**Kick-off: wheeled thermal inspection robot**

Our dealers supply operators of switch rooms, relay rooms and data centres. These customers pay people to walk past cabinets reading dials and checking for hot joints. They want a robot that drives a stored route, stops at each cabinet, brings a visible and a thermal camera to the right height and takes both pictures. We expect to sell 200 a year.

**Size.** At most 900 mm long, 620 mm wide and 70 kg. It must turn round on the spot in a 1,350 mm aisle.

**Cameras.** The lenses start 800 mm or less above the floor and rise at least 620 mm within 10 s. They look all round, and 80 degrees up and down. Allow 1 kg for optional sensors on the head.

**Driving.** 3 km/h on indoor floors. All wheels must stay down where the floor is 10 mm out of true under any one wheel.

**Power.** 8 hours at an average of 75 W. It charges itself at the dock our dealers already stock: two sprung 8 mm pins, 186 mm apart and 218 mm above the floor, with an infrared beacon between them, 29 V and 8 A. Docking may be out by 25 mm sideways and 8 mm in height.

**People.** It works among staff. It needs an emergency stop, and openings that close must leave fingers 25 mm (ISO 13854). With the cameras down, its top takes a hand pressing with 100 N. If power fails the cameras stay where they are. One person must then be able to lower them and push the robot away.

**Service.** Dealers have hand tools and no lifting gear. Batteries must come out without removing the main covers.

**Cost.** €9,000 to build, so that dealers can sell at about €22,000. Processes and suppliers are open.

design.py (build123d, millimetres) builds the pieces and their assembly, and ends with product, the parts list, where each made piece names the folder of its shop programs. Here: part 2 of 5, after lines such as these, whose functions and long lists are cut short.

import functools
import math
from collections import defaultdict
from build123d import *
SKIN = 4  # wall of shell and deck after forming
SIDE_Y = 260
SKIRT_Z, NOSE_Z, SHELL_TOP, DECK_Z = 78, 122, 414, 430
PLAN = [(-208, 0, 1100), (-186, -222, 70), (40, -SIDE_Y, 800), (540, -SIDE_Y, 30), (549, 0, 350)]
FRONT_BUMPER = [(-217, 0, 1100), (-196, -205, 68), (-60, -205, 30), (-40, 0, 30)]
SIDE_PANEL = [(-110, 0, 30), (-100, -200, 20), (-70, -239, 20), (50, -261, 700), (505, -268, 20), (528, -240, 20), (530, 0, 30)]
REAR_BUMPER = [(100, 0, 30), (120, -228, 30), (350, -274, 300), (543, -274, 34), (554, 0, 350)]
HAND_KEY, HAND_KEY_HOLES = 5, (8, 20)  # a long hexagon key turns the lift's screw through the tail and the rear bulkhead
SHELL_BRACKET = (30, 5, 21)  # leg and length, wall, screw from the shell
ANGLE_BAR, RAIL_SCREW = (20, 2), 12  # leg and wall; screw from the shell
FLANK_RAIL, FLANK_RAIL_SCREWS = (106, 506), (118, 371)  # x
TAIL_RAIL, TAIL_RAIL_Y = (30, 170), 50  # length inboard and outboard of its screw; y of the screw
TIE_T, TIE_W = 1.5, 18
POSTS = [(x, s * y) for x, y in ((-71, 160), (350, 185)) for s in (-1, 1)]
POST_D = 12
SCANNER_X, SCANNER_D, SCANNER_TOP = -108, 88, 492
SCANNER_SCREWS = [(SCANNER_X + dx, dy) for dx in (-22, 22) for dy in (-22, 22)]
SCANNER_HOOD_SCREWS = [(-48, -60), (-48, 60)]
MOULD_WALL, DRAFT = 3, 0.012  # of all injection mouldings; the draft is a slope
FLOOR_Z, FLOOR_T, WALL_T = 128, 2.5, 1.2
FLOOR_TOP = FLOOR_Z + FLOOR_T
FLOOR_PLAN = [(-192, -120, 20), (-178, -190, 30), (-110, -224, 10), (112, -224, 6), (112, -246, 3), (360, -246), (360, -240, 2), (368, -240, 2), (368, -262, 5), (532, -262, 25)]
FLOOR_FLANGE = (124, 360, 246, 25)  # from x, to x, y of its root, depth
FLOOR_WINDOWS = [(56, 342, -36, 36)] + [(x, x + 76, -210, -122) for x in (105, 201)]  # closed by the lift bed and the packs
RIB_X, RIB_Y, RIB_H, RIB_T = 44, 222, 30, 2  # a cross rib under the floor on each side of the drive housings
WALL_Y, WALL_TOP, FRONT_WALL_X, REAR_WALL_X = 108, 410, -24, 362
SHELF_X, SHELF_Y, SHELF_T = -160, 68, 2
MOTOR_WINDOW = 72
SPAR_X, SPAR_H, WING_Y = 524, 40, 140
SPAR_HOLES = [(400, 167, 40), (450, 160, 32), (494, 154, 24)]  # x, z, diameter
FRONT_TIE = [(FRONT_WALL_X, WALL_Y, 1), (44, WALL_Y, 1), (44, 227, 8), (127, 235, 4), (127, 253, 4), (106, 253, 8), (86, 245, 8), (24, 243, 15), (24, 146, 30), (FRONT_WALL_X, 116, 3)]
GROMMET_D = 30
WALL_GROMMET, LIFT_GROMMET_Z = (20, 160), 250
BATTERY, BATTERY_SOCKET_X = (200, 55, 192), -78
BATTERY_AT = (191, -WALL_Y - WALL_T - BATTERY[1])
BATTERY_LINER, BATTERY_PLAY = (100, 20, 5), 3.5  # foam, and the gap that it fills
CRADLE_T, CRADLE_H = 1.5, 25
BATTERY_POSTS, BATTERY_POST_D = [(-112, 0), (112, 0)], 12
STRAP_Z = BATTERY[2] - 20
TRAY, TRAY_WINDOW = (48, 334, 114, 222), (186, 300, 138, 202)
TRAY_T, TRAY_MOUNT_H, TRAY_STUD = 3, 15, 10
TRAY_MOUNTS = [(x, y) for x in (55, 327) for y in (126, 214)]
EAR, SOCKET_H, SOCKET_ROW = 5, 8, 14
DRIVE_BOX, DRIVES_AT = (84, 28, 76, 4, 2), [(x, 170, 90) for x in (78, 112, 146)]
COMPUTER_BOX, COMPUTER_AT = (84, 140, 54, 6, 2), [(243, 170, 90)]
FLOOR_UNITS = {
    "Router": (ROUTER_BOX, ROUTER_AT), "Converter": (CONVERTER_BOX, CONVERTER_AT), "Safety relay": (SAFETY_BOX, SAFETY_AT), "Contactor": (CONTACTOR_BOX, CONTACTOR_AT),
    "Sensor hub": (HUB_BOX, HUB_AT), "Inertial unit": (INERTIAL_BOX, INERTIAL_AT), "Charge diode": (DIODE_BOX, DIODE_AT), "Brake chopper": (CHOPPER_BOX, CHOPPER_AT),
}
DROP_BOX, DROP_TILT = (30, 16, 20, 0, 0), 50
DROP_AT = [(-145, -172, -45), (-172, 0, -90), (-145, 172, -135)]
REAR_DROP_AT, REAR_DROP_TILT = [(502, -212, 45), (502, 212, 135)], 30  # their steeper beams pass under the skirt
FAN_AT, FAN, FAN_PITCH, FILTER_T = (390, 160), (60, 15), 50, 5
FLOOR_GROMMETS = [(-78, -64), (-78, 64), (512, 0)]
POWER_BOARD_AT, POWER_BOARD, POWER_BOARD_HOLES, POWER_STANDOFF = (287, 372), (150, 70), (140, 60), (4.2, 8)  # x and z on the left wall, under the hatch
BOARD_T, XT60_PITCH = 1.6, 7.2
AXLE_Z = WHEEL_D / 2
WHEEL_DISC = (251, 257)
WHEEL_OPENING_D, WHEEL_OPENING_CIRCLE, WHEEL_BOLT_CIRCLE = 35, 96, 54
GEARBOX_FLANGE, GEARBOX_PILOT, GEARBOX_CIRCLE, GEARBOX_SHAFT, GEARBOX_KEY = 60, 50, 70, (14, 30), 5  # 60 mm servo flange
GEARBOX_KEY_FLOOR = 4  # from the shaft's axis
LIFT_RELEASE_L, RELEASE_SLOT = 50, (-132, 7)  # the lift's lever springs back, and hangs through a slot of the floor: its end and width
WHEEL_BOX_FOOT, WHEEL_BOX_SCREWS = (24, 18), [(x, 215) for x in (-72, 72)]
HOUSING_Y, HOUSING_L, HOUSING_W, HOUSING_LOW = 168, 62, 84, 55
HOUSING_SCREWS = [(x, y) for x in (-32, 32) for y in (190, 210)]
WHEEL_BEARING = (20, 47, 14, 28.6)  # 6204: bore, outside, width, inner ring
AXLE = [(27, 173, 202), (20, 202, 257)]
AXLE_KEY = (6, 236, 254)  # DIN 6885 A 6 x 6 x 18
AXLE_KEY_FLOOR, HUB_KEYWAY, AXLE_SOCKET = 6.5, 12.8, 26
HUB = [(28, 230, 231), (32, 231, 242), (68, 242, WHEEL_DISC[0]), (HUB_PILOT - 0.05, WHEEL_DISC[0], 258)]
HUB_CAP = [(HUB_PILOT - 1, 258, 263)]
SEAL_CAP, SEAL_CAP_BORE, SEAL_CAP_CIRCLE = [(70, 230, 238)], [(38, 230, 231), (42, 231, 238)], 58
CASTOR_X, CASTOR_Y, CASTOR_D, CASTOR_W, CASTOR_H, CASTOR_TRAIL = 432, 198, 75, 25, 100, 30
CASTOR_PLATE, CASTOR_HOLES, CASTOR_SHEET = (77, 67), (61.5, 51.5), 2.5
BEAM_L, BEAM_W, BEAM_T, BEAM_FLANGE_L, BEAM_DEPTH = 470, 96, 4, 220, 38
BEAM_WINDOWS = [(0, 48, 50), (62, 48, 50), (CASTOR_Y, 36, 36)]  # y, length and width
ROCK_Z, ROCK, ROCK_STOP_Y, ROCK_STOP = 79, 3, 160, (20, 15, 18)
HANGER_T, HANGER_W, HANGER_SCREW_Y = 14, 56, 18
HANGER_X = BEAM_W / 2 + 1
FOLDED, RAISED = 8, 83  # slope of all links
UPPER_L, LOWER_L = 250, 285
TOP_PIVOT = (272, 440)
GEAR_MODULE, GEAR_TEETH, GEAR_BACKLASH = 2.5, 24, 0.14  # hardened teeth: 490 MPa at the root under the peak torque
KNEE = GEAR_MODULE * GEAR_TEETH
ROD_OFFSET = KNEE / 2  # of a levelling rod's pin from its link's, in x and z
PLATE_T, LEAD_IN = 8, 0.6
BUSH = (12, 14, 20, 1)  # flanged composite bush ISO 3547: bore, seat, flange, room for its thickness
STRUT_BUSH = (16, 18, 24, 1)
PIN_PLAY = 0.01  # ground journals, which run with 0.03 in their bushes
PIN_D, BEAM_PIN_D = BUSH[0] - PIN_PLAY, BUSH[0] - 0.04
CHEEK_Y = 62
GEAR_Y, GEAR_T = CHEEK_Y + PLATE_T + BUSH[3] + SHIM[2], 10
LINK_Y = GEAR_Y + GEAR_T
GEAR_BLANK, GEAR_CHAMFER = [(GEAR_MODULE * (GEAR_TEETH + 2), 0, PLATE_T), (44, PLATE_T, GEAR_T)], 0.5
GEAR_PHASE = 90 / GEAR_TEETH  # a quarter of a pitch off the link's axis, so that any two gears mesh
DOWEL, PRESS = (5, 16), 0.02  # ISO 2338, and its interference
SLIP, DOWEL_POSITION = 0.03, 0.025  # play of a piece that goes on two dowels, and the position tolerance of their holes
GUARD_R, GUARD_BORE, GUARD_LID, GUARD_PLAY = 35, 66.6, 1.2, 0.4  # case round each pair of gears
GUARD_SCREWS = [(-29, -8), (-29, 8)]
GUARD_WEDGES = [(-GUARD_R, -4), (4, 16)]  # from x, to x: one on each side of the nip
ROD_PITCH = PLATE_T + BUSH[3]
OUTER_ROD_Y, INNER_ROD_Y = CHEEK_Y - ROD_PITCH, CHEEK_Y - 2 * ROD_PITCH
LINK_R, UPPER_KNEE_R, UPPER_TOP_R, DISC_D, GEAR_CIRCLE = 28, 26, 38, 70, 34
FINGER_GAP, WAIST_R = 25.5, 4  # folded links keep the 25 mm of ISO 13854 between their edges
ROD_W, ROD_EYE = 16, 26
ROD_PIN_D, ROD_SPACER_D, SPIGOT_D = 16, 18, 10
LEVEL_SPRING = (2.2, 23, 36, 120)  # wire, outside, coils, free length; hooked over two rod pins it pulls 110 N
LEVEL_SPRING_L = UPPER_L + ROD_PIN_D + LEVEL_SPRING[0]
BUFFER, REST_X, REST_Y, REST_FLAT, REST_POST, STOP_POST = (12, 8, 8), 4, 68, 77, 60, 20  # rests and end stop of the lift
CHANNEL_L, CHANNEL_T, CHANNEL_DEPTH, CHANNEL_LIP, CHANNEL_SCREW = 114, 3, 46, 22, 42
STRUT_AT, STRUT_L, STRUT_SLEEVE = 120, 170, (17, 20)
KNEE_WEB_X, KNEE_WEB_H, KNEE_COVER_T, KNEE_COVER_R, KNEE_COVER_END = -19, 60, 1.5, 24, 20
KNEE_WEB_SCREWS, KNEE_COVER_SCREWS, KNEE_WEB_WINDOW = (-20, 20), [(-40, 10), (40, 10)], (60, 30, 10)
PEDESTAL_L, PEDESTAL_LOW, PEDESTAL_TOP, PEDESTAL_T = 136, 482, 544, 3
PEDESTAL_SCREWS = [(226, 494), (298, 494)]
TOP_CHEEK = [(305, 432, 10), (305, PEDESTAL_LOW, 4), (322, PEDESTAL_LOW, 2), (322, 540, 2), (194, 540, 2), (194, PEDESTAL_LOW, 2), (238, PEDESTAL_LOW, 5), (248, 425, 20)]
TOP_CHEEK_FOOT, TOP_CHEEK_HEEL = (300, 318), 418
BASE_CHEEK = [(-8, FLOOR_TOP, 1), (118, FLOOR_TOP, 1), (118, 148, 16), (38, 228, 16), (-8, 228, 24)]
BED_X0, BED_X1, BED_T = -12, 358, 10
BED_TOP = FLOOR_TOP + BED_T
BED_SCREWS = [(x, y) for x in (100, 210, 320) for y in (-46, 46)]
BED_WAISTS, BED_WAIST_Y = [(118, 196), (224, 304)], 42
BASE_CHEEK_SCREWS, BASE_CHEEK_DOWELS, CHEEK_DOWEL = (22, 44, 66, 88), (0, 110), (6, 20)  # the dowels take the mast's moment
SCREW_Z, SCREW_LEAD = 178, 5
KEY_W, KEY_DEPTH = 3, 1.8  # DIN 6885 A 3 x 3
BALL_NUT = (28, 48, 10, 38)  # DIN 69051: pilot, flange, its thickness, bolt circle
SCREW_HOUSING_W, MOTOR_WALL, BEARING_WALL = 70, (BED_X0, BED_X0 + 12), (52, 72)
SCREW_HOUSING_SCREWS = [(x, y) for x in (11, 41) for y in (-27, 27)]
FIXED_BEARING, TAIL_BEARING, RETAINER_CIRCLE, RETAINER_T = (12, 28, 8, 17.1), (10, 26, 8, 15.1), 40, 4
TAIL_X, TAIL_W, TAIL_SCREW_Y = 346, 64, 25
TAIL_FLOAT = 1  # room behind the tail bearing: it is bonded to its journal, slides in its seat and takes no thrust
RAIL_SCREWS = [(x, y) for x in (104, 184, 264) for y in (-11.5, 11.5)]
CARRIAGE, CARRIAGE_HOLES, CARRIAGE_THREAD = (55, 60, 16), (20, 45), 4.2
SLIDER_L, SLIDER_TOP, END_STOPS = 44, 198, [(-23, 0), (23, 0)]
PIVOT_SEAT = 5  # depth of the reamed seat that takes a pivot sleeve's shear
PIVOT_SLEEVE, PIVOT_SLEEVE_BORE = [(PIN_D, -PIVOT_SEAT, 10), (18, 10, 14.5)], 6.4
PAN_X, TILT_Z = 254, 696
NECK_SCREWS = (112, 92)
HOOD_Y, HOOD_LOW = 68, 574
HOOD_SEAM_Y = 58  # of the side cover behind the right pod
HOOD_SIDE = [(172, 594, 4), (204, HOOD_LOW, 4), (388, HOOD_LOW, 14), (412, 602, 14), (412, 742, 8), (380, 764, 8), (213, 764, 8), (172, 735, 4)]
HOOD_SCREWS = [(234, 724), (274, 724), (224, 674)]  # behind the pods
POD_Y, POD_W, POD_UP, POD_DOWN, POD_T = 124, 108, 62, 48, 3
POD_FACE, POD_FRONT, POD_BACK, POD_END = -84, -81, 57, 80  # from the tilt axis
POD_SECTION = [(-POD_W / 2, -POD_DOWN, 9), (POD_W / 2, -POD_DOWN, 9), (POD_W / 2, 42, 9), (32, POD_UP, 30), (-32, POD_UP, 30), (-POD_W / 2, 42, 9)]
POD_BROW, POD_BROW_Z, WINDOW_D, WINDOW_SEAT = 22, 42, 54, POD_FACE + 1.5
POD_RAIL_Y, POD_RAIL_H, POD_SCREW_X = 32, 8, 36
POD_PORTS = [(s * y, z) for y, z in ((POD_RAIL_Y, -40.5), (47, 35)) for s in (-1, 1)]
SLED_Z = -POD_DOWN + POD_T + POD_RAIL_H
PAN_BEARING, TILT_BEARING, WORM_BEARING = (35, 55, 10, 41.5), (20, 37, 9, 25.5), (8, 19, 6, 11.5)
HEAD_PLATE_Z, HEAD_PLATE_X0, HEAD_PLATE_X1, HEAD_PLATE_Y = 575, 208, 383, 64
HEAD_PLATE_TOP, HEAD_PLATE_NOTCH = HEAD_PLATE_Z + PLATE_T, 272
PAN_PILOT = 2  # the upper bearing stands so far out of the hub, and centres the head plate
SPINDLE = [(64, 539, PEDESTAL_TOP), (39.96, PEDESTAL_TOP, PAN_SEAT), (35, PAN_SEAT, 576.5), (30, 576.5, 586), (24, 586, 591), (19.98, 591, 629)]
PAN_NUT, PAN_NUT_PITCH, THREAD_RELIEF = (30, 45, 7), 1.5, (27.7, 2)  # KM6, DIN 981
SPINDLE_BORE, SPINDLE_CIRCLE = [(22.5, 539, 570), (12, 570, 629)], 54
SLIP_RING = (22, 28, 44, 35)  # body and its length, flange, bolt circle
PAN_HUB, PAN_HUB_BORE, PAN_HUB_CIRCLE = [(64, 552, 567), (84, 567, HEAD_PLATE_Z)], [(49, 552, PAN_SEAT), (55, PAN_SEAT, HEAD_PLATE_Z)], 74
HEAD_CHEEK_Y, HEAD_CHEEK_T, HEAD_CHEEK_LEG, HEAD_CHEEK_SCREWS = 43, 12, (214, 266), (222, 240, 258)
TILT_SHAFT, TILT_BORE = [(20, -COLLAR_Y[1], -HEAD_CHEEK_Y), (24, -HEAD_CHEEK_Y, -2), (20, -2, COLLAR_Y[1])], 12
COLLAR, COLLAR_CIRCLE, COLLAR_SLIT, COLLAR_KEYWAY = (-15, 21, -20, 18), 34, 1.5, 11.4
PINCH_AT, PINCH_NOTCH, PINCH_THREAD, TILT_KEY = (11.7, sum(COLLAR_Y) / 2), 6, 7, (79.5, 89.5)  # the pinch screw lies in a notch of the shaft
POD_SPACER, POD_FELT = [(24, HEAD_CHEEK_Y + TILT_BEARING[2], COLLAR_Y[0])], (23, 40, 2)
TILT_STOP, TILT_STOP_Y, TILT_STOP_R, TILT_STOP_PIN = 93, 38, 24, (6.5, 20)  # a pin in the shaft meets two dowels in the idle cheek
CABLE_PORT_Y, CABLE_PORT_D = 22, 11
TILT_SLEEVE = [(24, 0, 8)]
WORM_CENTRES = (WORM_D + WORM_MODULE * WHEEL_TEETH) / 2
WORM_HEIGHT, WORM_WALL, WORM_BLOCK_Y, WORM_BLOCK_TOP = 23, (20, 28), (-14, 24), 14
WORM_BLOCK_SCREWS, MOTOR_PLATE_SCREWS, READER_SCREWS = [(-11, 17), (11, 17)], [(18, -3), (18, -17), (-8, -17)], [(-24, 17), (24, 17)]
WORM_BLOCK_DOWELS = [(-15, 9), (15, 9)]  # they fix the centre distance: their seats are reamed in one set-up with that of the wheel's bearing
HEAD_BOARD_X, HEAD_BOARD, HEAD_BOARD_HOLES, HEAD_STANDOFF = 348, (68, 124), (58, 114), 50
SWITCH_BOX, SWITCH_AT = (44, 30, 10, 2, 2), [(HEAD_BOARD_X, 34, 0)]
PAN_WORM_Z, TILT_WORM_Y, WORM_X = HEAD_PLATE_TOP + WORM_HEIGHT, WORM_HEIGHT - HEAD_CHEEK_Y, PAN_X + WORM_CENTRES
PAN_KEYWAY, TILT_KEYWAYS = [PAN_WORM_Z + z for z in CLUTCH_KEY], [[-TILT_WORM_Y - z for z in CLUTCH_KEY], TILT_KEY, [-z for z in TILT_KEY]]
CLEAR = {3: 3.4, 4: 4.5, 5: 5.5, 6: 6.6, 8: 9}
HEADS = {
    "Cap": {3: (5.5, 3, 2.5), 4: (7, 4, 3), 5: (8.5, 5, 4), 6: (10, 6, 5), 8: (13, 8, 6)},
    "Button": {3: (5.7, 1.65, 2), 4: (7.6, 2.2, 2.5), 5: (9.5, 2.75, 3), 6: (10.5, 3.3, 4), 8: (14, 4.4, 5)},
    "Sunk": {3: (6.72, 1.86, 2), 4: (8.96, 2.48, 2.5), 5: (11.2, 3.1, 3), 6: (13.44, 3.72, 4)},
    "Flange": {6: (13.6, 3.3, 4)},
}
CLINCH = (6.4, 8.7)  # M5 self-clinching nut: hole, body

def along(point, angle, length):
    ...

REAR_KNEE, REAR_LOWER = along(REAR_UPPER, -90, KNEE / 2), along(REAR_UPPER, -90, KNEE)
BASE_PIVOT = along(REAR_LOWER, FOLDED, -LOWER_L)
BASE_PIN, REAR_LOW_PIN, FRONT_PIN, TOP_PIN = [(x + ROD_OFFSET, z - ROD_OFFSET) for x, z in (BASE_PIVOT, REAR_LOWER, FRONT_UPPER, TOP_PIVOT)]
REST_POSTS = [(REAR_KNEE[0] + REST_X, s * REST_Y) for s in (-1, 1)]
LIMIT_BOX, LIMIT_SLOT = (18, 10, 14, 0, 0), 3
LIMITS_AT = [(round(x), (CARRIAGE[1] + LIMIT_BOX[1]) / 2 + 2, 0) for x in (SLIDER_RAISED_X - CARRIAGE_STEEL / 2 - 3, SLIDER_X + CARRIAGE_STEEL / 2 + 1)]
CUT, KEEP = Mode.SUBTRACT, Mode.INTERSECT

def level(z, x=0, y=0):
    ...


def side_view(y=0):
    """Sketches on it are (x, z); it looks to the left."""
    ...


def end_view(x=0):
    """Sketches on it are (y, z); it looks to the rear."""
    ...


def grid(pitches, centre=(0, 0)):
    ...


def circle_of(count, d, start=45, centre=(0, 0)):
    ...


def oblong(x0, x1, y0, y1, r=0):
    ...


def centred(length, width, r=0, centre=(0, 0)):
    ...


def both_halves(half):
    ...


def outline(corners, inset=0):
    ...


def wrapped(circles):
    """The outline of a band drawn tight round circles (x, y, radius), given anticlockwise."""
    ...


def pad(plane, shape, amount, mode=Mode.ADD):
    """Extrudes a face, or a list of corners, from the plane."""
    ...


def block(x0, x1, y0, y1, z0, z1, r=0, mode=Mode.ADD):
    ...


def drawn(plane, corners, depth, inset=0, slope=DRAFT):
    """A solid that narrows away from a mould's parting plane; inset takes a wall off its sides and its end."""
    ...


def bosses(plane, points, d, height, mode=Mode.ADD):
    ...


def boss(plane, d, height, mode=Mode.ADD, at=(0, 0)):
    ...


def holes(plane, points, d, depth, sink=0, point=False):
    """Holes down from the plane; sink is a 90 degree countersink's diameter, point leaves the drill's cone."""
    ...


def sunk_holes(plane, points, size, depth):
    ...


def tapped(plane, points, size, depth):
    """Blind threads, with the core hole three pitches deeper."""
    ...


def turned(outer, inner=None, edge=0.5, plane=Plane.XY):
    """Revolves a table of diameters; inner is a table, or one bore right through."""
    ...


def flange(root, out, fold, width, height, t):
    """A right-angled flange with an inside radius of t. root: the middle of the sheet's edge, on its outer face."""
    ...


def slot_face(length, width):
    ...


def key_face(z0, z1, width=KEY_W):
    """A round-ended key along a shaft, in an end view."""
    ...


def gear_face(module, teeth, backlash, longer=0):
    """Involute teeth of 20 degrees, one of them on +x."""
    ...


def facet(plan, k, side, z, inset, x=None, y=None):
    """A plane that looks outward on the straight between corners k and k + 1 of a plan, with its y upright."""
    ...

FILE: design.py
def hood_body(side, inset):
    """The head's case from the seam to its left (-1) or right (1) flank."""
    return drawn(side_view(HOOD_SEAM_Y), HOOD_SIDE, HOOD_SEAM_Y - side * HOOD_Y, inset)


def hood_part(side):
    inner_y = HOOD_Y - MOULD_WALL
    outside = Plane((0, side * HOOD_Y, 0), (1, 0, 0), (0, side, 0))
    flare = DRAFT * abs(HOOD_SEAM_Y - side * inner_y)
    x0, x1, y0, y1 = HEAD_PLATE_X0 - 0.5, HEAD_PLATE_X1 + 0.5, side * inner_y, HOOD_SEAM_Y - side
    with BuildPart() as hood:
        add(hood_body(side, 0))
        fillet(hood.edges().group_by(Axis.Y)[-(side > 0)], 2)
        add(hood_body(side, MOULD_WALL), mode=CUT)
        pad(level(HOOD_LOW - 1), [(x0, y0), (x1, y0), (x1 + flare, y1), (x0 - flare, y1)], 10, CUT)  # round the head plate
        for screw_at in HOOD_SCREWS:  # bosses
            add(Solid.make_cone(5, 4.7, inner_y - HEAD_CHEEK_Y - HEAD_CHEEK_T - 0.05, Plane((screw_at[0], side * inner_y, screw_at[1]), z_dir=(0, -side, 0))))
        sunk_holes(outside, [(x, -side * z) for x, z in HOOD_SCREWS], 4, 14)
        holes(outside, [(PAN_X, -side * TILT_Z)], POD_SPACER[0][0] + 1.5, MOULD_WALL)
    return hood.part


def make_head_hood():
    return hood_part(-1)


def make_head_cover():
    return hood_part(1)


def pod_section():
    """The extrusion of both pods: a tube with four screw ports and two rails."""
    with BuildSketch() as section:
        add(outline(POD_SECTION))
        add(outline(POD_SECTION, POD_T), mode=CUT)
        with Locations(*POD_PORTS[2:]):
            Circle(5)
        with Locations(*[(s * POD_RAIL_Y, SLED_Z - POD_RAIL_H / 2 - 0.5) for s in (-1, 1)]):
            Rectangle(11, POD_RAIL_H + 1)
    return section.sketch.face()


def pod_tube(side):
    with BuildPart() as tube:
        pad(end_view(POD_FRONT), pod_section(), POD_BACK - POD_FRONT)
        boss(side_view(-side * POD_W / 2), POD_SPACER[0][0] + 1, -side * (POD_T + 0.5), CUT)
        sunk_holes(Plane((0, 0, -POD_DOWN), (1, 0, 0), (0, 0, -1)), grid((2 * POD_SCREW_X, 2 * POD_RAIL_Y)), 3, POD_T + POD_RAIL_H)
        tapped(end_view(POD_BACK), POD_PORTS, 3, 8)
    return tube.part


def make_left_pod_tube():
    return pod_tube(-1)


def make_right_pod_tube():
    return pod_tube(1)


def pod_front_hollow():
    """The coring behind the brow, and the seat of the window."""
    mouth, bottom = [(-47, 44, 1.5), (47, 44, 1.5), (29, 58.5, 10), (-29, 58.5, 10)], [(-33, 55.8, 1), (33, 55.8, 1), (27, 58.2, 4), (-27, 58.2, 4)]
    coring = Solid.make_loft([(end_view(x) * outline(corners)).outer_wire() for x, corners in ((POD_FRONT, mouth), (POD_FRONT - 15, bottom))], True)
    return [coring, Solid.make_cylinder(WINDOW_D / 2 + 3.2, POD_FRONT - WINDOW_SEAT, end_view(WINDOW_SEAT))]


def make_pod_front():
    tip = POD_FACE - POD_BROW
    with BuildPart() as front:
        add(drawn(end_view(POD_FRONT), POD_SECTION, tip - POD_FRONT))
        pad(side_view(60), [(tip, -60), (POD_FACE, -60), (POD_FACE, POD_BROW_Z), (tip, POD_UP - 2)], 120, CUT)
        add(pod_front_hollow(), mode=CUT)
        for s in (-1, 1):  # ribs that centre it in the tube
            add(drawn(end_view(POD_FRONT), centred(2, 60, 0.8, (s * (POD_W / 2 - POD_T - 1.3), -2)), 3))
        holes(end_view(POD_FRONT), [(0, 0)], WINDOW_D, POD_FRONT - POD_FACE)
    return front.part


def pod_back_body(inset):
    return drawn(end_view(POD_BACK), POD_SECTION, POD_END - POD_BACK, inset, 0.13)


def make_pod_back():
    with BuildPart() as back:
        add(pod_back_body(0))
        add(pod_back_body(MOULD_WALL), mode=CUT)
        for y, z in POD_PORTS:  # bosses, joined to the wall
            lobe = centred(8, 14, 3.9, (y, z - 3)) if z < 0 else centred(14, 8, 3.9, (y + math.copysign(3, y), z))
            add(drawn(end_view(POD_END), lobe, POD_BACK - POD_END) & pod_back_body(1))
            add(Solid.make_cone(CLEAR[3] / 2 + 0.25, CLEAR[3] / 2, POD_END - POD_BACK, Plane((POD_BACK, y, z), z_dir=(1, 0, 0))), mode=CUT)
    return back.part


# ---- Frame
def ears(size, spots):
    return [along((x, y), turn, s * (size[0] / 2 + EAR)) for x, y, turn in spots for s in (-1, 1)]


def bracket_seats():
    """Where the six shell brackets stand on the floor, each with its y pointing away from the shell."""
    walls = [facet(plan, k, s, FLOOR_TOP, SKIN, **where) for s in (-1, 1) for plan, k, where in ((FRONT_BUMPER, 0, {"y": 127}), (SIDE_PANEL, 3, {"x": 205}), (REAR_BUMPER, 2, {"x": 450}))]
    return [Plane(wall.origin, wall.x_dir, (0, 0, 1)) for wall in walls]


def bracket_screws():
    return [tuple(seat.from_local_coords((0, SHELL_BRACKET[2])))[:2] for seat in bracket_seats()]


def tail_rail_screw(side):
    return tuple(facet(PLAN, 3, side, 0, SKIN + RAIL_SCREW, y=TAIL_RAIL_Y).origin)[:2]


def rail_screws(side):
    """Those of the flank rail from the front, then that of the tail rail."""
    return [(x, side * (SIDE_Y - SKIN - RAIL_SCREW)) for x in FLANK_RAIL_SCREWS] + [tail_rail_screw(side)]


def hanger_screws():
    return grid((2 * HANGER_X + HANGER_T, 2 * HANGER_SCREW_Y), (CASTOR_X, 0))


def socket_places(size):
    length, _, _, columns, rows = size
    return [((i + 0.5) * length / columns - length / 2, (j - (rows - 1) / 2) * SOCKET_ROW) for i in range(columns) for j in range(rows)]


def make_floor():
    x0, x1, root_y, depth = FLOOR_FLANGE
    top = level(FLOOR_TOP)
    with BuildPart() as floor:
        pad(level(FLOOR_Z), both_halves(FLOOR_PLAN), FLOOR_T)
        for s in (-1, 1):
            flange(((x0 + x1) / 2, s * root_y, FLOOR_TOP), (0, s, 0), (0, 0, -1), x1 - x0, depth, FLOOR_T)
        holes(top, BED_SCREWS + [(x, s * y) for x, y in HOUSING_SCREWS for s in (-1, 1)], CLEAR[8], FLOOR_T)
        holes(top, hanger_screws(), CLEAR[6], FLOOR_T)
        holes(top, bracket_screws(), CLEAR[6], FLOOR_T)
        holes(top, POSTS + REST_POSTS, CLEAR[4], FLOOR_T)
        holes(level(FLOOR_TOP, *BATTERY_AT), BATTERY_POSTS, CLEAR[4], FLOOR_T)
        for window in FLOOR_WINDOWS:
            block(*window, FLOOR_Z, FLOOR_TOP, 12, CUT)
        holes(top, FLOOR_GROMMETS, GROMMET_D, FLOOR_T)
        block(FLOOR_PLAN[0][0] - 10, RELEASE_SLOT[0], -RELEASE_SLOT[1] / 2, RELEASE_SLOT[1] / 2, FLOOR_Z, FLOOR_TOP, 2, CUT)
        holes(top, [(x, s * y) for x, y in WHEEL_BOX_SCREWS for s in (-1, 1)], 4, FLOOR_T)
        holes(top, circle_of(12, 46, 0, FAN_AT) + circle_of(6, 23, 0, FAN_AT) + [FAN_AT], 8.5, FLOOR_T)
        holes(top, TRAY_MOUNTS + grid((FAN_PITCH, FAN_PITCH), FAN_AT), CLEAR[4], FLOOR_T)
        holes(top, [p for unit in (*FLOOR_UNITS.values(), (DROP_BOX, DROP_AT + REAR_DROP_AT)) for p in ears(*unit)], 3, FLOOR_T)
        holes(top, [(CASTOR_X, s * ROCK_STOP_Y) for s in (-1, 1)], CLEAR[6], FLOOR_T)
    return floor.part


def make_floor_rib():
    with BuildPart() as rib:
        pad(Plane.XY, [(30 - RIB_Y, -RIB_H, 10), (RIB_Y - 30, -RIB_H, 10), (RIB_Y, -8, 3), (RIB_Y, 0), (-RIB_Y, 0), (-RIB_Y, -8, 3)], RIB_T)
    return rib.part


def make_well_wall():
    rear = REAR_WALL_X + 8
    with BuildPart() as wall:
        pad(Plane.XY, [(FRONT_WALL_X, FLOOR_TOP), (SPAR_X, FLOOR_TOP), (SPAR_X, FLOOR_TOP + SPAR_H, 8), (rear, FLOOR_TOP + 2 * SPAR_H, 20), (rear, WALL_TOP, 3), (FRONT_WALL_X, WALL_TOP, 3)], WALL_T)
        holes(level(WALL_T), [WALL_GROMMET], GROMMET_D, WALL_T)
        for x, z, d in SPAR_HOLES:
            holes(level(WALL_T), [(x, z)], d, WALL_T)
        holes(level(WALL_T), grid(POWER_BOARD_HOLES, POWER_BOARD_AT), POWER_STANDOFF[0], WALL_T)
    return wall.part


def make_rear_bulkhead():
    with BuildPart() as wall:
        pad(Plane.XY, oblong(-WALL_Y, WALL_Y, FLOOR_TOP, WALL_TOP, 4), WALL_T)
        holes(level(WALL_T), [(0, SCREW_Z)], HAND_KEY_HOLES[1], WALL_T)
    return wall.part


def make_front_bulkhead():
    t, half, edge = SHELF_T, MOTOR_WINDOW / 2, WALL_Y + 8
    right = [(half, SCREW_Z + half, 6), (half, FLOOR_TOP), (WING_Y, FLOOR_TOP), (WING_Y, FLOOR_TOP + SPAR_H, 8), (edge, FLOOR_TOP + 3 * SPAR_H, 20), (edge, WALL_TOP - 2 * t, 3)]
    with BuildPart() as wall:
        pad(end_view(FRONT_WALL_X - t), right + [(-c[0], *c[1:]) for c in reversed(right)], t)
        flange((FRONT_WALL_X, 0, WALL_TOP - 2 * t), (0, 0, 1), (-1, 0, 0), 2 * SHELF_Y, FRONT_WALL_X - SHELF_X, t)
        holes(level(WALL_TOP), SCANNER_SCREWS + SCANNER_HOOD_SCREWS, CLEAR[4], t)
        holes(level(WALL_TOP), [(SCANNER_X, 0)], 24, t)
        holes(end_view(FRONT_WALL_X), [(0, LIFT_GROMMET_Z)], GROMMET_D, t)
    return wall.part


def make_front_tie():
    with BuildPart() as tie:
        pad(Plane.XY, FRONT_TIE, TIE_T)
        holes(level(TIE_T), rail_screws(1)[:1], CLINCH[0], TIE_T)
    return tie.part


def make_rear_tie():
    """It lies across the well walls and the rear bulkhead, with two legs to the tail."""
    _, (x, y), (leg_x, leg_y) = rail_screws(-1)
    w = TIE_W / 2
    left = [(x - w, y - w, 4), (x + w, y - w, 4), (x + w, leg_y - w, 12), (leg_x + w - 1, leg_y - w, 4), (leg_x + w - 1, leg_y + w, 4), (x + w, leg_y + w, 12)]
    with BuildPart() as tie:
        pad(Plane.XY, both_halves(left), TIE_T)
        holes(level(TIE_T), rail_screws(-1)[1:] + rail_screws(1)[1:], CLINCH[0], TIE_T)
    return tie.part


def post(d, height):
    with BuildPart() as bar:
        boss(Plane.XY, d, height)
        for end in (level(height), -Plane.XY):
            tapped(end, [(0, 0)], 4, 12)
    return bar.part


def make_deck_post():
    return post(POST_D, DECK_Z - SKIN - FLOOR_TOP)


def make_battery_post():
    return post(BATTERY_POST_D, STRAP_Z)


def make_battery_cradle():
    t, x, outer, wall = CRADLE_T, BATTERY[0] / 2 + BATTERY_PLAY, -BATTERY[1] - BATTERY_PLAY, BATTERY[1]
    right = [(x + t, outer - t, 2 * t), (x + t, wall), (x, wall), (x, outer, t)]
    with BuildPart() as cradle:
        pad(Plane.XY, right + [(-c[0], *c[1:]) for c in reversed(right)], CRADLE_H)
    return cradle.part


def make_battery_liner():
    with BuildPart() as foam:
        pad(Plane.XY, centred(*BATTERY_LINER[:2], 3), BATTERY_LINER[2])
    return foam.part


def make_electronics_tray():
    with BuildPart() as tray:
        pad(Plane.XY, oblong(*TRAY, 5), TRAY_T)
        pad(Plane.XY, oblong(*TRAY_WINDOW, 10), TRAY_T, CUT)
        holes(level(TRAY_T), TRAY_MOUNTS, CLEAR[4], TRAY_T)
        holes(level(TRAY_T), ears(DRIVE_BOX, DRIVES_AT) + ears(COMPUTER_BOX, COMPUTER_AT), 3, TRAY_T)
    return tray.part


def circuit_board(size, pitches):
    with BuildPart() as board:
        pad(Plane.XY, centred(*size), BOARD_T)
        holes(level(BOARD_T), grid(pitches), 3.2, BOARD_T)
    return board.part


def make_power_board():
    return circuit_board(POWER_BOARD, POWER_BOARD_HOLES)


def make_head_board():
    return circuit_board(HEAD_BOARD, HEAD_BOARD_HOLES)


# ---- Wheel drive: z is the axle, outward
def make_drive_housing():
    outer, top = HOUSING_Y + HOUSING_L, FLOOR_Z - AXLE_Z
    inner_face = Plane((0, 0, HOUSING_Y), (1, 0, 0), (0, 0, -1))
    with BuildPart() as housing:
        pad(level(HOUSING_Y), [(-HOUSING_W / 2, HOUSING_LOW - AXLE_Z, 14), (HOUSING_W / 2, HOUSING_LOW - AXLE_Z, 14), (HOUSING_W / 2, top), (-HOUSING_W / 2, top)], HOUSING_L)
        holes(level(outer), [(0, 0)], 41, HOUSING_L)
        holes(level(outer), [(0, 0)], WHEEL_BEARING[1], 2 * WHEEL_BEARING[2], sink=WHEEL_BEARING[1] + LEAD_IN)
        holes(inner_face, [(0, 0)], GEARBOX_PILOT, 4, sink=GEARBOX_PILOT + LEAD_IN)
        tapped(inner_face, circle_of(4, GEARBOX_CIRCLE), 5, 10)
        tapped(level(outer), circle_of(4, SEAL_CAP_CIRCLE), 4, 10)
        tapped(Plane((0, top, 0), (-1, 0, 0), (0, 1, 0)), HOUSING_SCREWS, 8, 15)
    return housing.part

def make_wheel_axle():
    width, z0, z1 = AXLE_KEY
    start, depth = AXLE[0][1], AXLE_SOCKET
    socket = Plane((0, 0, start), (1, 0, 0), (0, 0, -1))
    with BuildPart() as axle:
        turned(AXLE)
        holes(socket, [(0, 0)], GEARBOX_SHAFT[0], depth)
        holes(socket, [(0, 0)], GEARBOX_SHAFT[0] - 0.2, depth + 1, point=True)
        tapped(level(AXLE[-1][2]), [(0, 0)], 6, 12)
        pad(end_view(GEARBOX_KEY_FLOOR), Pos(0, start + 2) * Rot(0, 0, 90) * slot_face(44, GEARBOX_KEY), 12, CUT)
        pad(end_view(AXLE_KEY_FLOOR), key_face(z0, z1, width), 5, CUT)
    return axle.part


def make_wheel_hub():
    with BuildPart() as hub:
        turned(HUB, WHEEL_BEARING[0], 0.3)
        block(0, HUB_KEYWAY, -AXLE_KEY[0] / 2, AXLE_KEY[0] / 2, HUB[0][1], HUB[-1][2], mode=CUT)
        holes(level(WHEEL_DISC[0]), circle_of(6, WHEEL_BOLT_CIRCLE, 0), 6, 9)
    return hub.part


def make_hub_cap():
    with BuildPart() as cap:
        turned(HUB_CAP)
        sunk_holes(level(HUB_CAP[0][2]), [(0, 0)], 6, 5)
    return cap.part


def make_seal_cap():
    with BuildPart() as cap:
        turned(SEAL_CAP, SEAL_CAP_BORE)
        sunk_holes(level(SEAL_CAP[0][2]), circle_of(4, SEAL_CAP_CIRCLE), 4, 8)
    return cap.part


# ---- Castor beam
def make_castor_beam():
    half, top = BEAM_W / 2 - 2 * BEAM_T, CASTOR_H + BEAM_T
    with BuildPart() as beam:
        block(-half, half, -BEAM_L / 2, BEAM_L / 2, CASTOR_H, top, 6)
        for s in (-1, 1):
            flange((s * half, 0, top), (s, 0, 0), (0, 0, -1), BEAM_FLANGE_L, BEAM_DEPTH, BEAM_T)
            holes(level(top), grid(CASTOR_HOLES, (0, s * CASTOR_Y)), CLEAR[8], BEAM_T)
        for y, length, width in BEAM_WINDOWS:
            for middle in {-y, y}:
                pad(level(CASTOR_H), centred(length, width, 12, (0, middle)), BEAM_T, CUT)
        holes(end_view(BEAM_W / 2), [(0, ROCK_Z)], BUSH[0], BEAM_W)
    return beam.part


def make_beam_hanger():
    half = HANGER_W / 2
    with BuildPart() as hanger:
        pad(Plane.XY, [(-half, ROCK_Z - 16, 14), (half, ROCK_Z - 16, 14), (half, FLOOR_Z), (-half, FLOOR_Z)], HANGER_T)
        holes(level(HANGER_T), [(0, ROCK_Z)], BUSH[1], HANGER_T)
        tapped(Plane((0, FLOOR_Z, HANGER_T / 2), (1, 0, 0), (0, 1, 0)), [(s * HANGER_SCREW_Y, 0) for s in (-1, 1)], 6, 15)
    return hanger.part


def beam_pin_table():
    clip = HANGER_X + HANGER_T + 0.1  # grooves for DIN 471 12 x 1
    return [(BEAM_PIN_D, -clip - 4, -clip - 1.1), (11.5, -clip - 1.1, -clip), (BEAM_PIN_D, -clip, clip), (11.5, clip, clip + 1.1), (BEAM_PIN_D, clip + 1.1, clip + 4)]


def make_beam_pin():
    with BuildPart() as pin:
        turned(beam_pin_table())
    return pin.part


# ---- Lift
def pivot_holes(points, d, t=PLATE_T):
    """Reamed through, with a lead-in on both faces."""
    holes(level(t), points, d, t, sink=d + LEAD_IN)
    add([Solid.make_cone((d + LEAD_IN) / 2, d / 2, LEAD_IN / 2, level(0, *p)) for p in points], mode=CUT)


def gear_dowel(x=0):
    return along((x, 0), 45, GEAR_CIRCLE / 2)


def link_end(r, taper, waisted):
    """Arcs and lines, as their points, from the tip of a link's round end to its straight edge. A waist lies level when the lift is folded."""
    turn = FOLDED + math.degrees(math.asin(((KNEE - FINGER_GAP) / 2 + WAIST_R) / (r + WAIST_R))) if waisted else 90 + taper
    runs = [[along((0, 0), a, r) for a in (180, 135, turn)]]
    if waisted:
        centre = along((0, 0), turn, r + WAIST_R)
        foot = along(centre, FOLDED - 90, WAIST_R)
        depth = r - Vector(foot).dot(Vector(along((0, 0), 90 + taper, 1)))
        runs += [[runs[0][-1], along(centre, (turn + FOLDED) / 2 - 135, WAIST_R), foot], [foot, along(foot, FOLDED, depth / math.sin(math.radians(FOLDED - taper)))]]
    return runs


def link_plate(length, r0, r1, geared, waisted_edges):
    top, taper, runs = level(PLATE_T), math.degrees(math.asin((r1 - r0) / length)), []
    for s in (-1, 1):
        first = [[(x, s * y) for x, y in run] for run in link_end(r0, taper, s in waisted_edges)]
        second = [[(length - x, s * y) for x, y in run] for run in link_end(r1, -taper, s in waisted_edges and length in geared)]
        runs += [*first, [first[-1][-1], second[-1][-1]], *second]
    pad(Plane.XY, Face(Wire([Edge.make_line(*run) if len(run) == 2 else Edge.make_three_point_arc(*run) for run in runs])), PLATE_T)
    pivot_holes([(0, 0), (length, 0)], SPIGOT_D)
    pivot_holes([gear_dowel(x) for x in geared], DOWEL[0])
    sunk_holes(top, circle_of(4, GEAR_CIRCLE, 0) + circle_of(4, GEAR_CIRCLE, 0, (length, 0)), 5, PLATE_T)
    sunk_holes(top, [(STRUT_AT + s * CHANNEL_SCREW, 0) for s in (-1, 1)], 5, PLATE_T)


def upper_link_plate(side):
    with BuildPart() as plate:
        link_plate(UPPER_L, UPPER_KNEE_R, UPPER_TOP_R, [0], [side])  # only its lower edge is waisted
    return plate.part


def make_upper_link_plate():
    return upper_link_plate(-1)


def make_right_upper_link_plate():
    return upper_link_plate(1)


def make_lower_link_plate():
    with BuildPart() as plate:
        link_plate(LOWER_L, LINK_R, LINK_R, [0, LOWER_L], [-1, 1])
        pivot_holes([(STRUT_AT, 0)], SPIGOT_D)
    return plate.part


def upper_link_taper():
    """The slope of the upper link's edge to its axis, and their distance at the channel's middle."""
    rate = (UPPER_TOP_R - UPPER_KNEE_R) / UPPER_L
    return math.degrees(math.asin(rate)), UPPER_KNEE_R + rate * STRUT_AT


def link_channel(top, taper):
    """About the link's axis at the channel's middle, with its web at the height top."""
    t, half = CHANNEL_T, LINK_Y - 2 * CHANNEL_T
    block(-CHANNEL_L / 2, CHANNEL_L / 2, -half, half, top - t, top)
    for s in (-1, 1):
        flange((0, s * half, top), (0, s, 0), (0, 0, -1), CHANNEL_L - 2 * t, CHANNEL_DEPTH, t)
        flange((s * CHANNEL_L / 2, 0, top), (s, 0, 0), (0, 0, -1), 2 * half - 2 * t, CHANNEL_LIP, t)
    holes(side_view(-LINK_Y), [along((0, 0), -taper, s * CHANNEL_SCREW) for s in (-1, 1)], CLINCH[0], 2 * LINK_Y)


def make_upper_channel():
    taper, top = upper_link_taper()
    with BuildPart() as channel:
        link_channel(top, taper)
    return channel.part


def make_lower_channel():
    with BuildPart() as channel:
        link_channel(LINK_R, 0)
        pad(side_view(LINK_Y), wrapped([(0, z, STRUT_SLEEVE[1] / 2 + 1) for z in (-30, 0)]), 2 * LINK_Y, CUT)
    return channel.part


def make_knee_gear():
    with BuildPart() as gear:
        turned(GEAR_BLANK, BUSH[0], GEAR_CHAMFER)
        pad(Plane.XY, gear_face(GEAR_MODULE, GEAR_TEETH, GEAR_BACKLASH / 2, 0.1), GEAR_T, KEEP)
        holes(level(GEAR_T), circle_of(4, GEAR_CIRCLE, -GEAR_PHASE), 5, GEAR_T)
        holes(level(GEAR_T).rotated((0, 0, -GEAR_PHASE)), [gear_dowel()], DOWEL[0] - PRESS, GEAR_T, sink=DOWEL[0] + LEAD_IN)
    return gear.part


def make_knee_guard():
    """A greased case that closes a pair of gears against their cheek. Its wedges fill the nip between the ends of the links."""
    top, centres = LINK_Y - CHEEK_Y - PLATE_T - GUARD_PLAY, [(0, s * KNEE / 2) for s in (-1, 1)]
    with BuildPart() as guard:
        pad(Plane.XY, wrapped([(*centre, GUARD_R) for centre in centres]), top)
        for wedge in GUARD_WEDGES:
            block(*wedge, -22, 22, top, top + PLATE_T, 2)
        bosses(level(top), centres, 2 * LINK_R + 2, PLATE_T, CUT)
        bosses(Plane.XY, centres, GUARD_BORE, top - GUARD_LID, CUT)
        holes(level(top), centres, GEAR_BLANK[1][0] + 2 * GUARD_PLAY, GUARD_LID)
        pad(level(0, ROD_OFFSET + 10), slot_face(20, HEADS["Flange"][6][0] + 1), top, CUT)
        holes(level(top), GUARD_SCREWS, CLEAR[3], top)
        bosses(level(top), GUARD_SCREWS, 6.5, PLATE_T, CUT)
    return guard.part


def make_pivot_disc():
    with BuildPart() as disc:
        boss(Plane.XY, DISC_D, GEAR_T)
        pivot_holes([(0, 0)], BUSH[0], GEAR_T)
        holes(level(GEAR_T), circle_of(4, GEAR_CIRCLE, 0), 5, GEAR_T)
    return disc.part


def eye_bar(length, first_bush=BUSH):
    eye, neck = ROD_EYE / 2, ROD_W / 2
    half = [(-eye, -eye, 12), (8, -eye, 12), (22, -neck, 12), (length - 22, -neck, 12), (length - 8, -eye, 12), (length + eye, -eye, 12)]
    with BuildPart() as bar:
        pad(Plane.XY, both_halves(half), PLATE_T)
        pivot_holes([(0, 0)], first_bush[1])
        pivot_holes([(length, 0)], BUSH[1])
    return bar.part


def make_lower_rod():
    return eye_bar(LOWER_L)


def make_upper_rod():
    return eye_bar(UPPER_L)


def make_strut():
    return eye_bar(STRUT_L, STRUT_BUSH)


def make_base_cheek():
    with BuildPart() as cheek:
        pad(Plane.XY, BASE_CHEEK, PLATE_T)
        holes(level(PLATE_T), [BASE_PIVOT], BUSH[1], PLATE_T, sink=BUSH[1] + LEAD_IN)
        holes(level(PLATE_T), [BASE_PIN], CLEAR[6], PLATE_T)
        holes(-level(0, *BASE_PIN), [(0, 0)], BUSH[0], PIVOT_SEAT, sink=BUSH[0] + LEAD_IN)
        holes(level(PLATE_T), [(x, BED_TOP - BED_T / 2) for x in BASE_CHEEK_SCREWS], CLEAR[5], PLATE_T)
        holes(level(PLATE_T), [(x, BED_TOP - BED_T / 2) for x in BASE_CHEEK_DOWELS], CHEEK_DOWEL[0] + SLIP, PLATE_T)
    return cheek.part


def make_right_base_cheek():
    with BuildPart() as cheek:
        mirror(make_base_cheek(), level(PLATE_T / 2))
    return cheek.part


def make_rear_knee_cheek():
    back = ROD_OFFSET + ROD_EYE / 2
    half = [(-GUARD_R, -48, 30), (-6, -REST_FLAT, 6), (back, -REST_FLAT, 15), (back, -50, 10), (GUARD_R, -38, 10)]
    with BuildPart() as cheek:
        pad(Plane.XY, both_halves(half), PLATE_T)
        pivot_holes([(0, s * KNEE / 2) for s in (-1, 1)], BUSH[1])
        pivot_holes([(ROD_OFFSET, s * KNEE) for s in (-1, 1)], SPIGOT_D)
        holes(level(PLATE_T), [(-x, y) for x, y in GUARD_SCREWS], 3, PLATE_T)
        for s in (-1, 1):  # for the buffer, on whichever edge is up
            tapped(Plane((REST_X, s * REST_FLAT, PLATE_T / 2), (1, 0, 0), (0, s, 0)), [(0, 0)], 4, 10)
    return cheek.part


def make_front_knee_cheek():
    with BuildPart() as cheek:
        pad(Plane.XY, wrapped([(0, -KNEE / 2, GUARD_R), (ROD_OFFSET, 0, ROD_EYE / 2), (0, KNEE / 2, GUARD_R)]), PLATE_T)
        pivot_holes([(0, s * KNEE / 2) for s in (-1, 1)], BUSH[1])
        pivot_holes([(ROD_OFFSET, 0)], SPIGOT_D)
        sunk_holes(level(PLATE_T), [(KNEE_WEB_X, z) for z in KNEE_WEB_SCREWS], 4, PLATE_T)
        holes(level(PLATE_T), GUARD_SCREWS, 3, PLATE_T)
    return cheek.part


def make_top_cheek():
    (x0, x1), sole = TOP_CHEEK_FOOT, REAR_KNEE[1] + REST_FLAT + BUFFER[1]
    foot = [(x0, sole, 3), (x1, sole, 1), (x1, TOP_CHEEK_HEEL, 8)]  # it stands on the rear knee while the lift is folded
    with BuildPart() as cheek:
        pad(Plane.XY, TOP_CHEEK + foot, PLATE_T)
        pivot_holes([TOP_PIVOT], BUSH[1])
        pivot_holes([TOP_PIN], SPIGOT_D)
        holes(level(PLATE_T), PEDESTAL_SCREWS, CLEAR[5], PLATE_T)
    return cheek.part


def make_knee_web():
    with BuildPart() as web:
        pad(level(-PLATE_T / 2), centred(2 * CHEEK_Y, KNEE_WEB_H), PLATE_T)
        pad(level(-PLATE_T / 2), centred(*KNEE_WEB_WINDOW), PLATE_T, CUT)
        holes(level(PLATE_T / 2), KNEE_COVER_SCREWS, 4, PLATE_T)
        for s in (-1, 1):
            tapped(Plane((s * CHEEK_Y, 0, 0), (0, 1, 0), (s, 0, 0)), [(z, 0) for z in KNEE_WEB_SCREWS], 4, 10)
    return web.part


def make_knee_cover():
    t, front, top = KNEE_COVER_T, KNEE_WEB_X - PLATE_T / 2 - KNEE_COVER_T, KNEE / 2 + GUARD_R
    with BuildPart() as cover:
        pad(side_view(CHEEK_Y - 1), [(front, 0), (front + t, 0), (front + t, top - t, KNEE_COVER_R - t), (KNEE_COVER_END, top - t), (KNEE_COVER_END, top), (front, top, KNEE_COVER_R)], 2 * CHEEK_Y - 2)
        holes(end_view(front + t), KNEE_COVER_SCREWS, CLEAR[4], t)
    return cover.part


def with_spigots(table):
    shoulder = table[-1][2]
    end = shoulder + PLATE_T - 0.1
    return [(SPIGOT_D - PIN_PLAY, -end, -shoulder), *table, (SPIGOT_D - PIN_PLAY, shoulder, end)]


def cross_pin_table(collar_d, collar, bush, shoulder):
    journal = bush[0] - PIN_PLAY
    return with_spigots([(journal, -shoulder, -collar), (collar_d, -collar, collar), (journal, collar, shoulder)])


LINK_AXLE_TABLE = with_spigots([(PIN_D, 0.5 - LINK_Y, LINK_Y - 0.5)])
ROD_PIN_TABLE = cross_pin_table(ROD_PIN_D, INNER_ROD_Y - 0.2, BUSH, CHEEK_Y)
STRUT_PIN_TABLE = cross_pin_table(STRUT_SLEEVE[1], CARRIAGE[1] / 2 - 0.2, STRUT_BUSH, LINK_Y)


def make_link_axle():
    with BuildPart() as axle:
        turned(LINK_AXLE_TABLE)
    return axle.part


def cross_pin(table):
    with BuildPart() as pin:
        turned(table, edge=0.3)
        for s in (-1, 1):
            tapped(Plane((0, 0, s * table[-1][2]), (1, 0, 0), (0, 0, s)), [(0, 0)], 6, 12)
    return pin.part


def make_rod_pin():
    return cross_pin(ROD_PIN_TABLE)


def make_strut_pin():
    return cross_pin(STRUT_PIN_TABLE)


def sleeve(bore, outside, length):
    with BuildPart() as ring:
        boss(Plane.XY, outside, length)
        holes(level(length), [(0, 0)], bore, length)
    return ring.part


def make_strut_sleeve():
    return sleeve(*STRUT_SLEEVE, LINK_Y - CARRIAGE[1] / 2 - ROD_PITCH - 0.5)


def make_levelling_spring():
    wire, outside = LEVEL_SPRING[:2]
    return sleeve(outside - 2 * wire, outside, LEVEL_SPRING_L)


def make_pivot_sleeve():
    with BuildPart() as pivot:
        turned(PIVOT_SLEEVE, edge=0.3)
        holes(level(PIVOT_SLEEVE[-1][2]), [(0, 0)], PIVOT_SLEEVE_BORE, PIVOT_SLEEVE[-1][2] + PIVOT_SEAT)
    return pivot.part


def make_pedestal():
    t = PEDESTAL_T
    x, y, height = PEDESTAL_L / 2 - 2 * t, CHEEK_Y - 2 * t, PEDESTAL_TOP - PEDESTAL_LOW
    with BuildPart() as pedestal:
        block(-x, x, -y, y, PEDESTAL_TOP - t, PEDESTAL_TOP)
        for s in (-1, 1):
            flange((s * x, 0, PEDESTAL_TOP), (s, 0, 0), (0, 0, -1), 2 * y - 1, height, t)
            flange((0, s * y, PEDESTAL_TOP), (0, s, 0), (0, 0, -1), 2 * x - 2 * t, height, t)
        holes(side_view(-CHEEK_Y), [(u - PAN_X, z) for u, z in PEDESTAL_SCREWS], CLINCH[0], 2 * CHEEK_Y)
        holes(level(PEDESTAL_TOP), grid(NECK_SCREWS), CLEAR[5], t)
        holes(level(PEDESTAL_TOP), [(0, 0)], SPINDLE[0][0] + 2, t)
    return pedestal.part


# ---- Screw drive of the lift
def tail_screws():
    return [((TAIL_X + BED_X1) / 2, s * TAIL_SCREW_Y) for s in (-1, 1)]


def make_lift_bed():
    top, dowels, depth = level(BED_TOP), [(x, 0) for x in BASE_CHEEK_DOWELS], CHEEK_DOWEL[1] - PLATE_T
    with BuildPart() as bed:
        block(BED_X0, BED_X1, -CHEEK_Y, CHEEK_Y, FLOOR_TOP, BED_TOP, 3)
        holes(top, BED_SCREWS, 8, BED_T)
        holes(top, SCREW_HOUSING_SCREWS + tail_screws(), 5, BED_T)
        holes(top, RAIL_SCREWS, 4, BED_T)
        holes(top, ears(LIMIT_BOX, LIMITS_AT), 3, BED_T)
        for s in (-1, 1):
            edge = Plane((0, s * CHEEK_Y, BED_TOP - BED_T / 2), (1, 0, 0), (0, s, 0))
            tapped(edge, [(x, 0) for x in BASE_CHEEK_SCREWS], 5, 14)
            holes(edge, dowels, CHEEK_DOWEL[0] - PRESS, depth + 2, point=True)
            for x0, x1 in BED_WAISTS:
                block(x0, x1, *sorted((s * BED_WAIST_Y, 2 * s * CHEEK_Y)), FLOOR_TOP, BED_TOP, 12, CUT)
    return bed.part


def front_view(x):
    """Looks to the front from the ball screw's axis."""
    return Plane((x, 0, SCREW_Z), (0, -1, 0), (-1, 0, 0))


def make_screw_housing():
    half = SCREW_HOUSING_W / 2
    with BuildPart() as housing:
        block(MOTOR_WALL[0], BEARING_WALL[1], -half, half, BED_TOP, BED_TOP + 6)
        block(*MOTOR_WALL, -half, half, BED_TOP, SCREW_Z + 32)
        block(*BEARING_WALL, -half, half, BED_TOP, SCREW_Z + 22)
        holes(front_view(MOTOR_WALL[0]), [(0, 0)], GEARBOX_PILOT, 12, sink=GEARBOX_PILOT + LEAD_IN)
        holes(front_view(MOTOR_WALL[0]), circle_of(4, GEARBOX_CIRCLE), 5, 12)
        holes(front_view(BEARING_WALL[0]), [(0, 0)], FIXED_BEARING[1], 2 * FIXED_BEARING[2])
        holes(front_view(BEARING_WALL[0]), [(0, 0)], 23, 20)
        holes(front_view(BEARING_WALL[0]), circle_of(4, RETAINER_CIRCLE), CLEAR[4], 20)
        tapped(end_view(BEARING_WALL[1]), [(y, SCREW_Z + z) for y, z in END_STOPS], 4, 10)
        holes(level(BED_TOP + 6), SCREW_HOUSING_SCREWS, CLEAR[5], 6)
    return housing.part


def make_bearing_retainer():
    with BuildPart() as plate:
        pad(Plane.XY, centred(42, 42, 6), RETAINER_T)
        holes(level(RETAINER_T), [(0, 0)], 23, RETAINER_T)
        holes(level(RETAINER_T), circle_of(4, RETAINER_CIRCLE), 4, RETAINER_T)
    return plate.part


def make_tail_block():
    t, low, half = BED_X1 - TAIL_X, BED_TOP - SCREW_Z, TAIL_W / 2
    right = [(half, low), (half, low + 12), (17, low + 12, 3.2), (17, 17, 8)]
    with BuildPart() as tail:
        pad(level(-t), right + [(-c[0], *c[1:]) for c in reversed(right)], t)
        holes(Plane.XY, [(0, 0)], TAIL_BEARING[1], TAIL_BEARING[2] + TAIL_FLOAT, sink=TAIL_BEARING[1] + LEAD_IN)
        holes(Plane.XY, [(0, 0)], 22, t)
        holes(Plane((0, low + 12, -t / 2), (1, 0, 0), (0, 1, 0)), [(s * TAIL_SCREW_Y, 0) for s in (-1, 1)], CLEAR[5], 12)
    return tail.part


def make_slider():
    half, low = CARRIAGE[1] / 2, BED_TOP + CARRIAGE[2]
    with BuildPart() as slider:
        block(-SLIDER_L / 2, SLIDER_L / 2, -half, half, low, SLIDER_TOP)
        holes(end_view(SLIDER_L / 2), [(0, SCREW_Z)], BALL_NUT[0], SLIDER_L, sink=BALL_NUT[0] + LEAD_IN)
        tapped(end_view(SLIDER_L / 2), circle_of(4, BALL_NUT[3], 45, (0, SCREW_Z)), 5, 12)
        holes(level(SLIDER_TOP), grid(CARRIAGE_HOLES), CLEAR[4], SLIDER_TOP - low)
        for s in (-1, 1):
            flank = Plane((0, s * half, SCREW_Z), (1, 0, 0), (0, s, 0))
            holes(flank, [(0, 0)], BUSH[0], PIVOT_SEAT, sink=BUSH[0] + LEAD_IN)
            holes(flank, [(0, 0)], 6, half)
    return slider.part


# ---- Pan and tilt
def keyway(z0, z1):
    """In the front of a 20 mm shaft along z."""
    pad(end_view(KEY_DEPTH - TILT_BEARING[0] / 2), key_face(*sorted((z0, z1))), -KEY_W, CUT)


def make_pan_spindle():
    with BuildPart() as spindle:
        turned(SPINDLE, SPINDLE_BORE)
        add(level(SPINDLE[3][1]) * sleeve(THREAD_RELIEF[0], SPINDLE[2][0], THREAD_RELIEF[1]), mode=CUT)
        holes(level(PEDESTAL_TOP), circle_of(4, SPINDLE_CIRCLE), CLEAR[4], 5)
        tapped(Plane((0, 0, SPINDLE[0][1]), (1, 0, 0), (0, 0, -1)), circle_of(3, SLIP_RING[3], 0), 3, 7)
        keyway(*PAN_KEYWAY)
    return spindle.part


def make_pan_hub():
    with BuildPart() as hub:
        turned(PAN_HUB, PAN_HUB_BORE)
        holes(level(HEAD_PLATE_Z), circle_of(4, PAN_HUB_CIRCLE), 4, 8)
    return hub.part


def make_head_plate():
    notch, top = HEAD_PLATE_NOTCH, level(HEAD_PLATE_TOP)
    with BuildPart() as plate:
        pad(level(HEAD_PLATE_Z), both_halves([(HEAD_PLATE_X0, -HEAD_CHEEK_Y, 2), (notch, -HEAD_CHEEK_Y, 5.5), (notch, -HEAD_PLATE_Y, 2), (HEAD_PLATE_X1, -HEAD_PLATE_Y, 2)]), PLATE_T)
        holes(top, [(PAN_X, 0)], PAN_BEARING[1] - 5, PLATE_T)
        holes(-level(HEAD_PLATE_Z, PAN_X), [(0, 0)], PAN_BEARING[1], PAN_PILOT)
        holes(top, [(WORM_X + v, u) for u, v in WORM_BLOCK_DOWELS], DOWEL[0] - PRESS, PLATE_T)
        sunk_holes(top, circle_of(4, PAN_HUB_CIRCLE, 45, (PAN_X, 0)), 4, PLATE_T)
        holes(top, [(PAN_X + WORM_CENTRES + v, u) for u, v in WORM_BLOCK_SCREWS], 4, PLATE_T)
        holes(top, grid(HEAD_BOARD_HOLES, (HEAD_BOARD_X, 0)) + ears(SWITCH_BOX, SWITCH_AT), 3, PLATE_T)
        for s in (-1, 1):
            tapped(Plane((0, s * HEAD_CHEEK_Y, HEAD_PLATE_Z + PLATE_T / 2), (1, 0, 0), (0, s, 0)), [(x, 0) for x in HEAD_CHEEK_SCREWS], 4, 9)
    return plate.part


def make_head_seal():
    """It closes the floor of the head round a cheek's leg."""
    (x0, x1), inner, leg, wall = HEAD_CHEEK_LEG, HEAD_CHEEK_Y, HEAD_CHEEK_Y + HEAD_CHEEK_T, HOOD_Y - MOULD_WALL
    with BuildPart() as foam:
        pad(level(-PLATE_T / 2), [(HEAD_PLATE_X0, inner), (x0, inner), (x0, leg), (x1, leg), (x1, inner), (HEAD_PLATE_NOTCH, inner, 5.5), (HEAD_PLATE_NOTCH, wall), (HEAD_PLATE_X0, wall)], PLATE_T)
    return foam.part


def head_cheek(back, side):
    """Its inner face is z = 0; side is the way in which it is thick."""
    (x0, x1), t = HEAD_CHEEK_LEG, HEAD_CHEEK_T
    upper = level(max(side * t, 0))
    pad(Plane.XY, [(x0, HOOD_LOW, 1), (x1, HOOD_LOW, 1), (x1, 650, 10), (back, 666, 6), (back, 734, 6), (x0, 734, 12)], side * t)
    pad(Plane.XY, oblong(x0 + 12, x1 - 12, 598, 662, 8), side * t, CUT)
    holes(Plane((PAN_X, TILT_Z, 0), (1, 0, 0), (0, 0, -side)), [(0, 0)], TILT_BEARING[1], TILT_BEARING[2], sink=TILT_BEARING[1] + LEAD_IN)
    holes(upper, [(PAN_X, TILT_Z)], TILT_BEARING[1] - 5, t)
    sunk_holes(Plane((0, HEAD_PLATE_Z + PLATE_T / 2, side * t), (1, 0, 0), (0, 0, side)), [(x, 0) for x in HEAD_CHEEK_SCREWS], 4, t)
    holes(upper, HOOD_SCREWS, 4, t)


def make_drive_cheek():
    with BuildPart() as cheek:
        head_cheek(PAN_X + WORM_CENTRES + WORM_BLOCK_Y[1], 1)
        holes(level(HEAD_CHEEK_T), [(PAN_X + WORM_CENTRES + v, TILT_Z + u) for u, v in WORM_BLOCK_SCREWS], 4, HEAD_CHEEK_T)
        holes(level(HEAD_CHEEK_T), [(WORM_X + v, TILT_Z + u) for u, v in WORM_BLOCK_DOWELS], DOWEL[0] - PRESS, HEAD_CHEEK_T)
    return cheek.part


def tilt_stops():
    turn = TILT_STOP + math.degrees(math.asin(DOWEL[0] / TILT_STOP_R))
    return [along((PAN_X, TILT_Z), 180 + s * turn, TILT_STOP_R) for s in (1, -1)]


def make_idle_cheek():
    with BuildPart() as cheek:
        head_cheek(PAN_X + 30, -1)
        holes(Plane.XY, tilt_stops(), DOWEL[0] - PRESS, HEAD_CHEEK_T, sink=DOWEL[0] + LEAD_IN)
    return cheek.part


def make_tilt_shaft():
    with BuildPart() as shaft:
        turned(TILT_SHAFT, TILT_BORE)
        for ends in TILT_KEYWAYS:
            keyway(*ends)
        for s in (-1, 1):
            boss(end_view(-12), PINCH_NOTCH, 24, CUT, (-s * PINCH_AT[0], s * PINCH_AT[1]))
        holes(end_view(), [(0, -TILT_STOP_Y)], DOWEL[0] - PRESS, 15)
        boss(end_view(), CABLE_PORT_D, -15, CUT, (0, -CABLE_PORT_Y))
    return shaft.part


def make_tilt_sleeve():
    with BuildPart() as ring:
        turned(TILT_SLEEVE, TILT_BEARING[0] + 0.1, 0.3)
    return ring.part


def collar_screws():
    return circle_of(6, COLLAR_CIRCLE, -120)[:3]
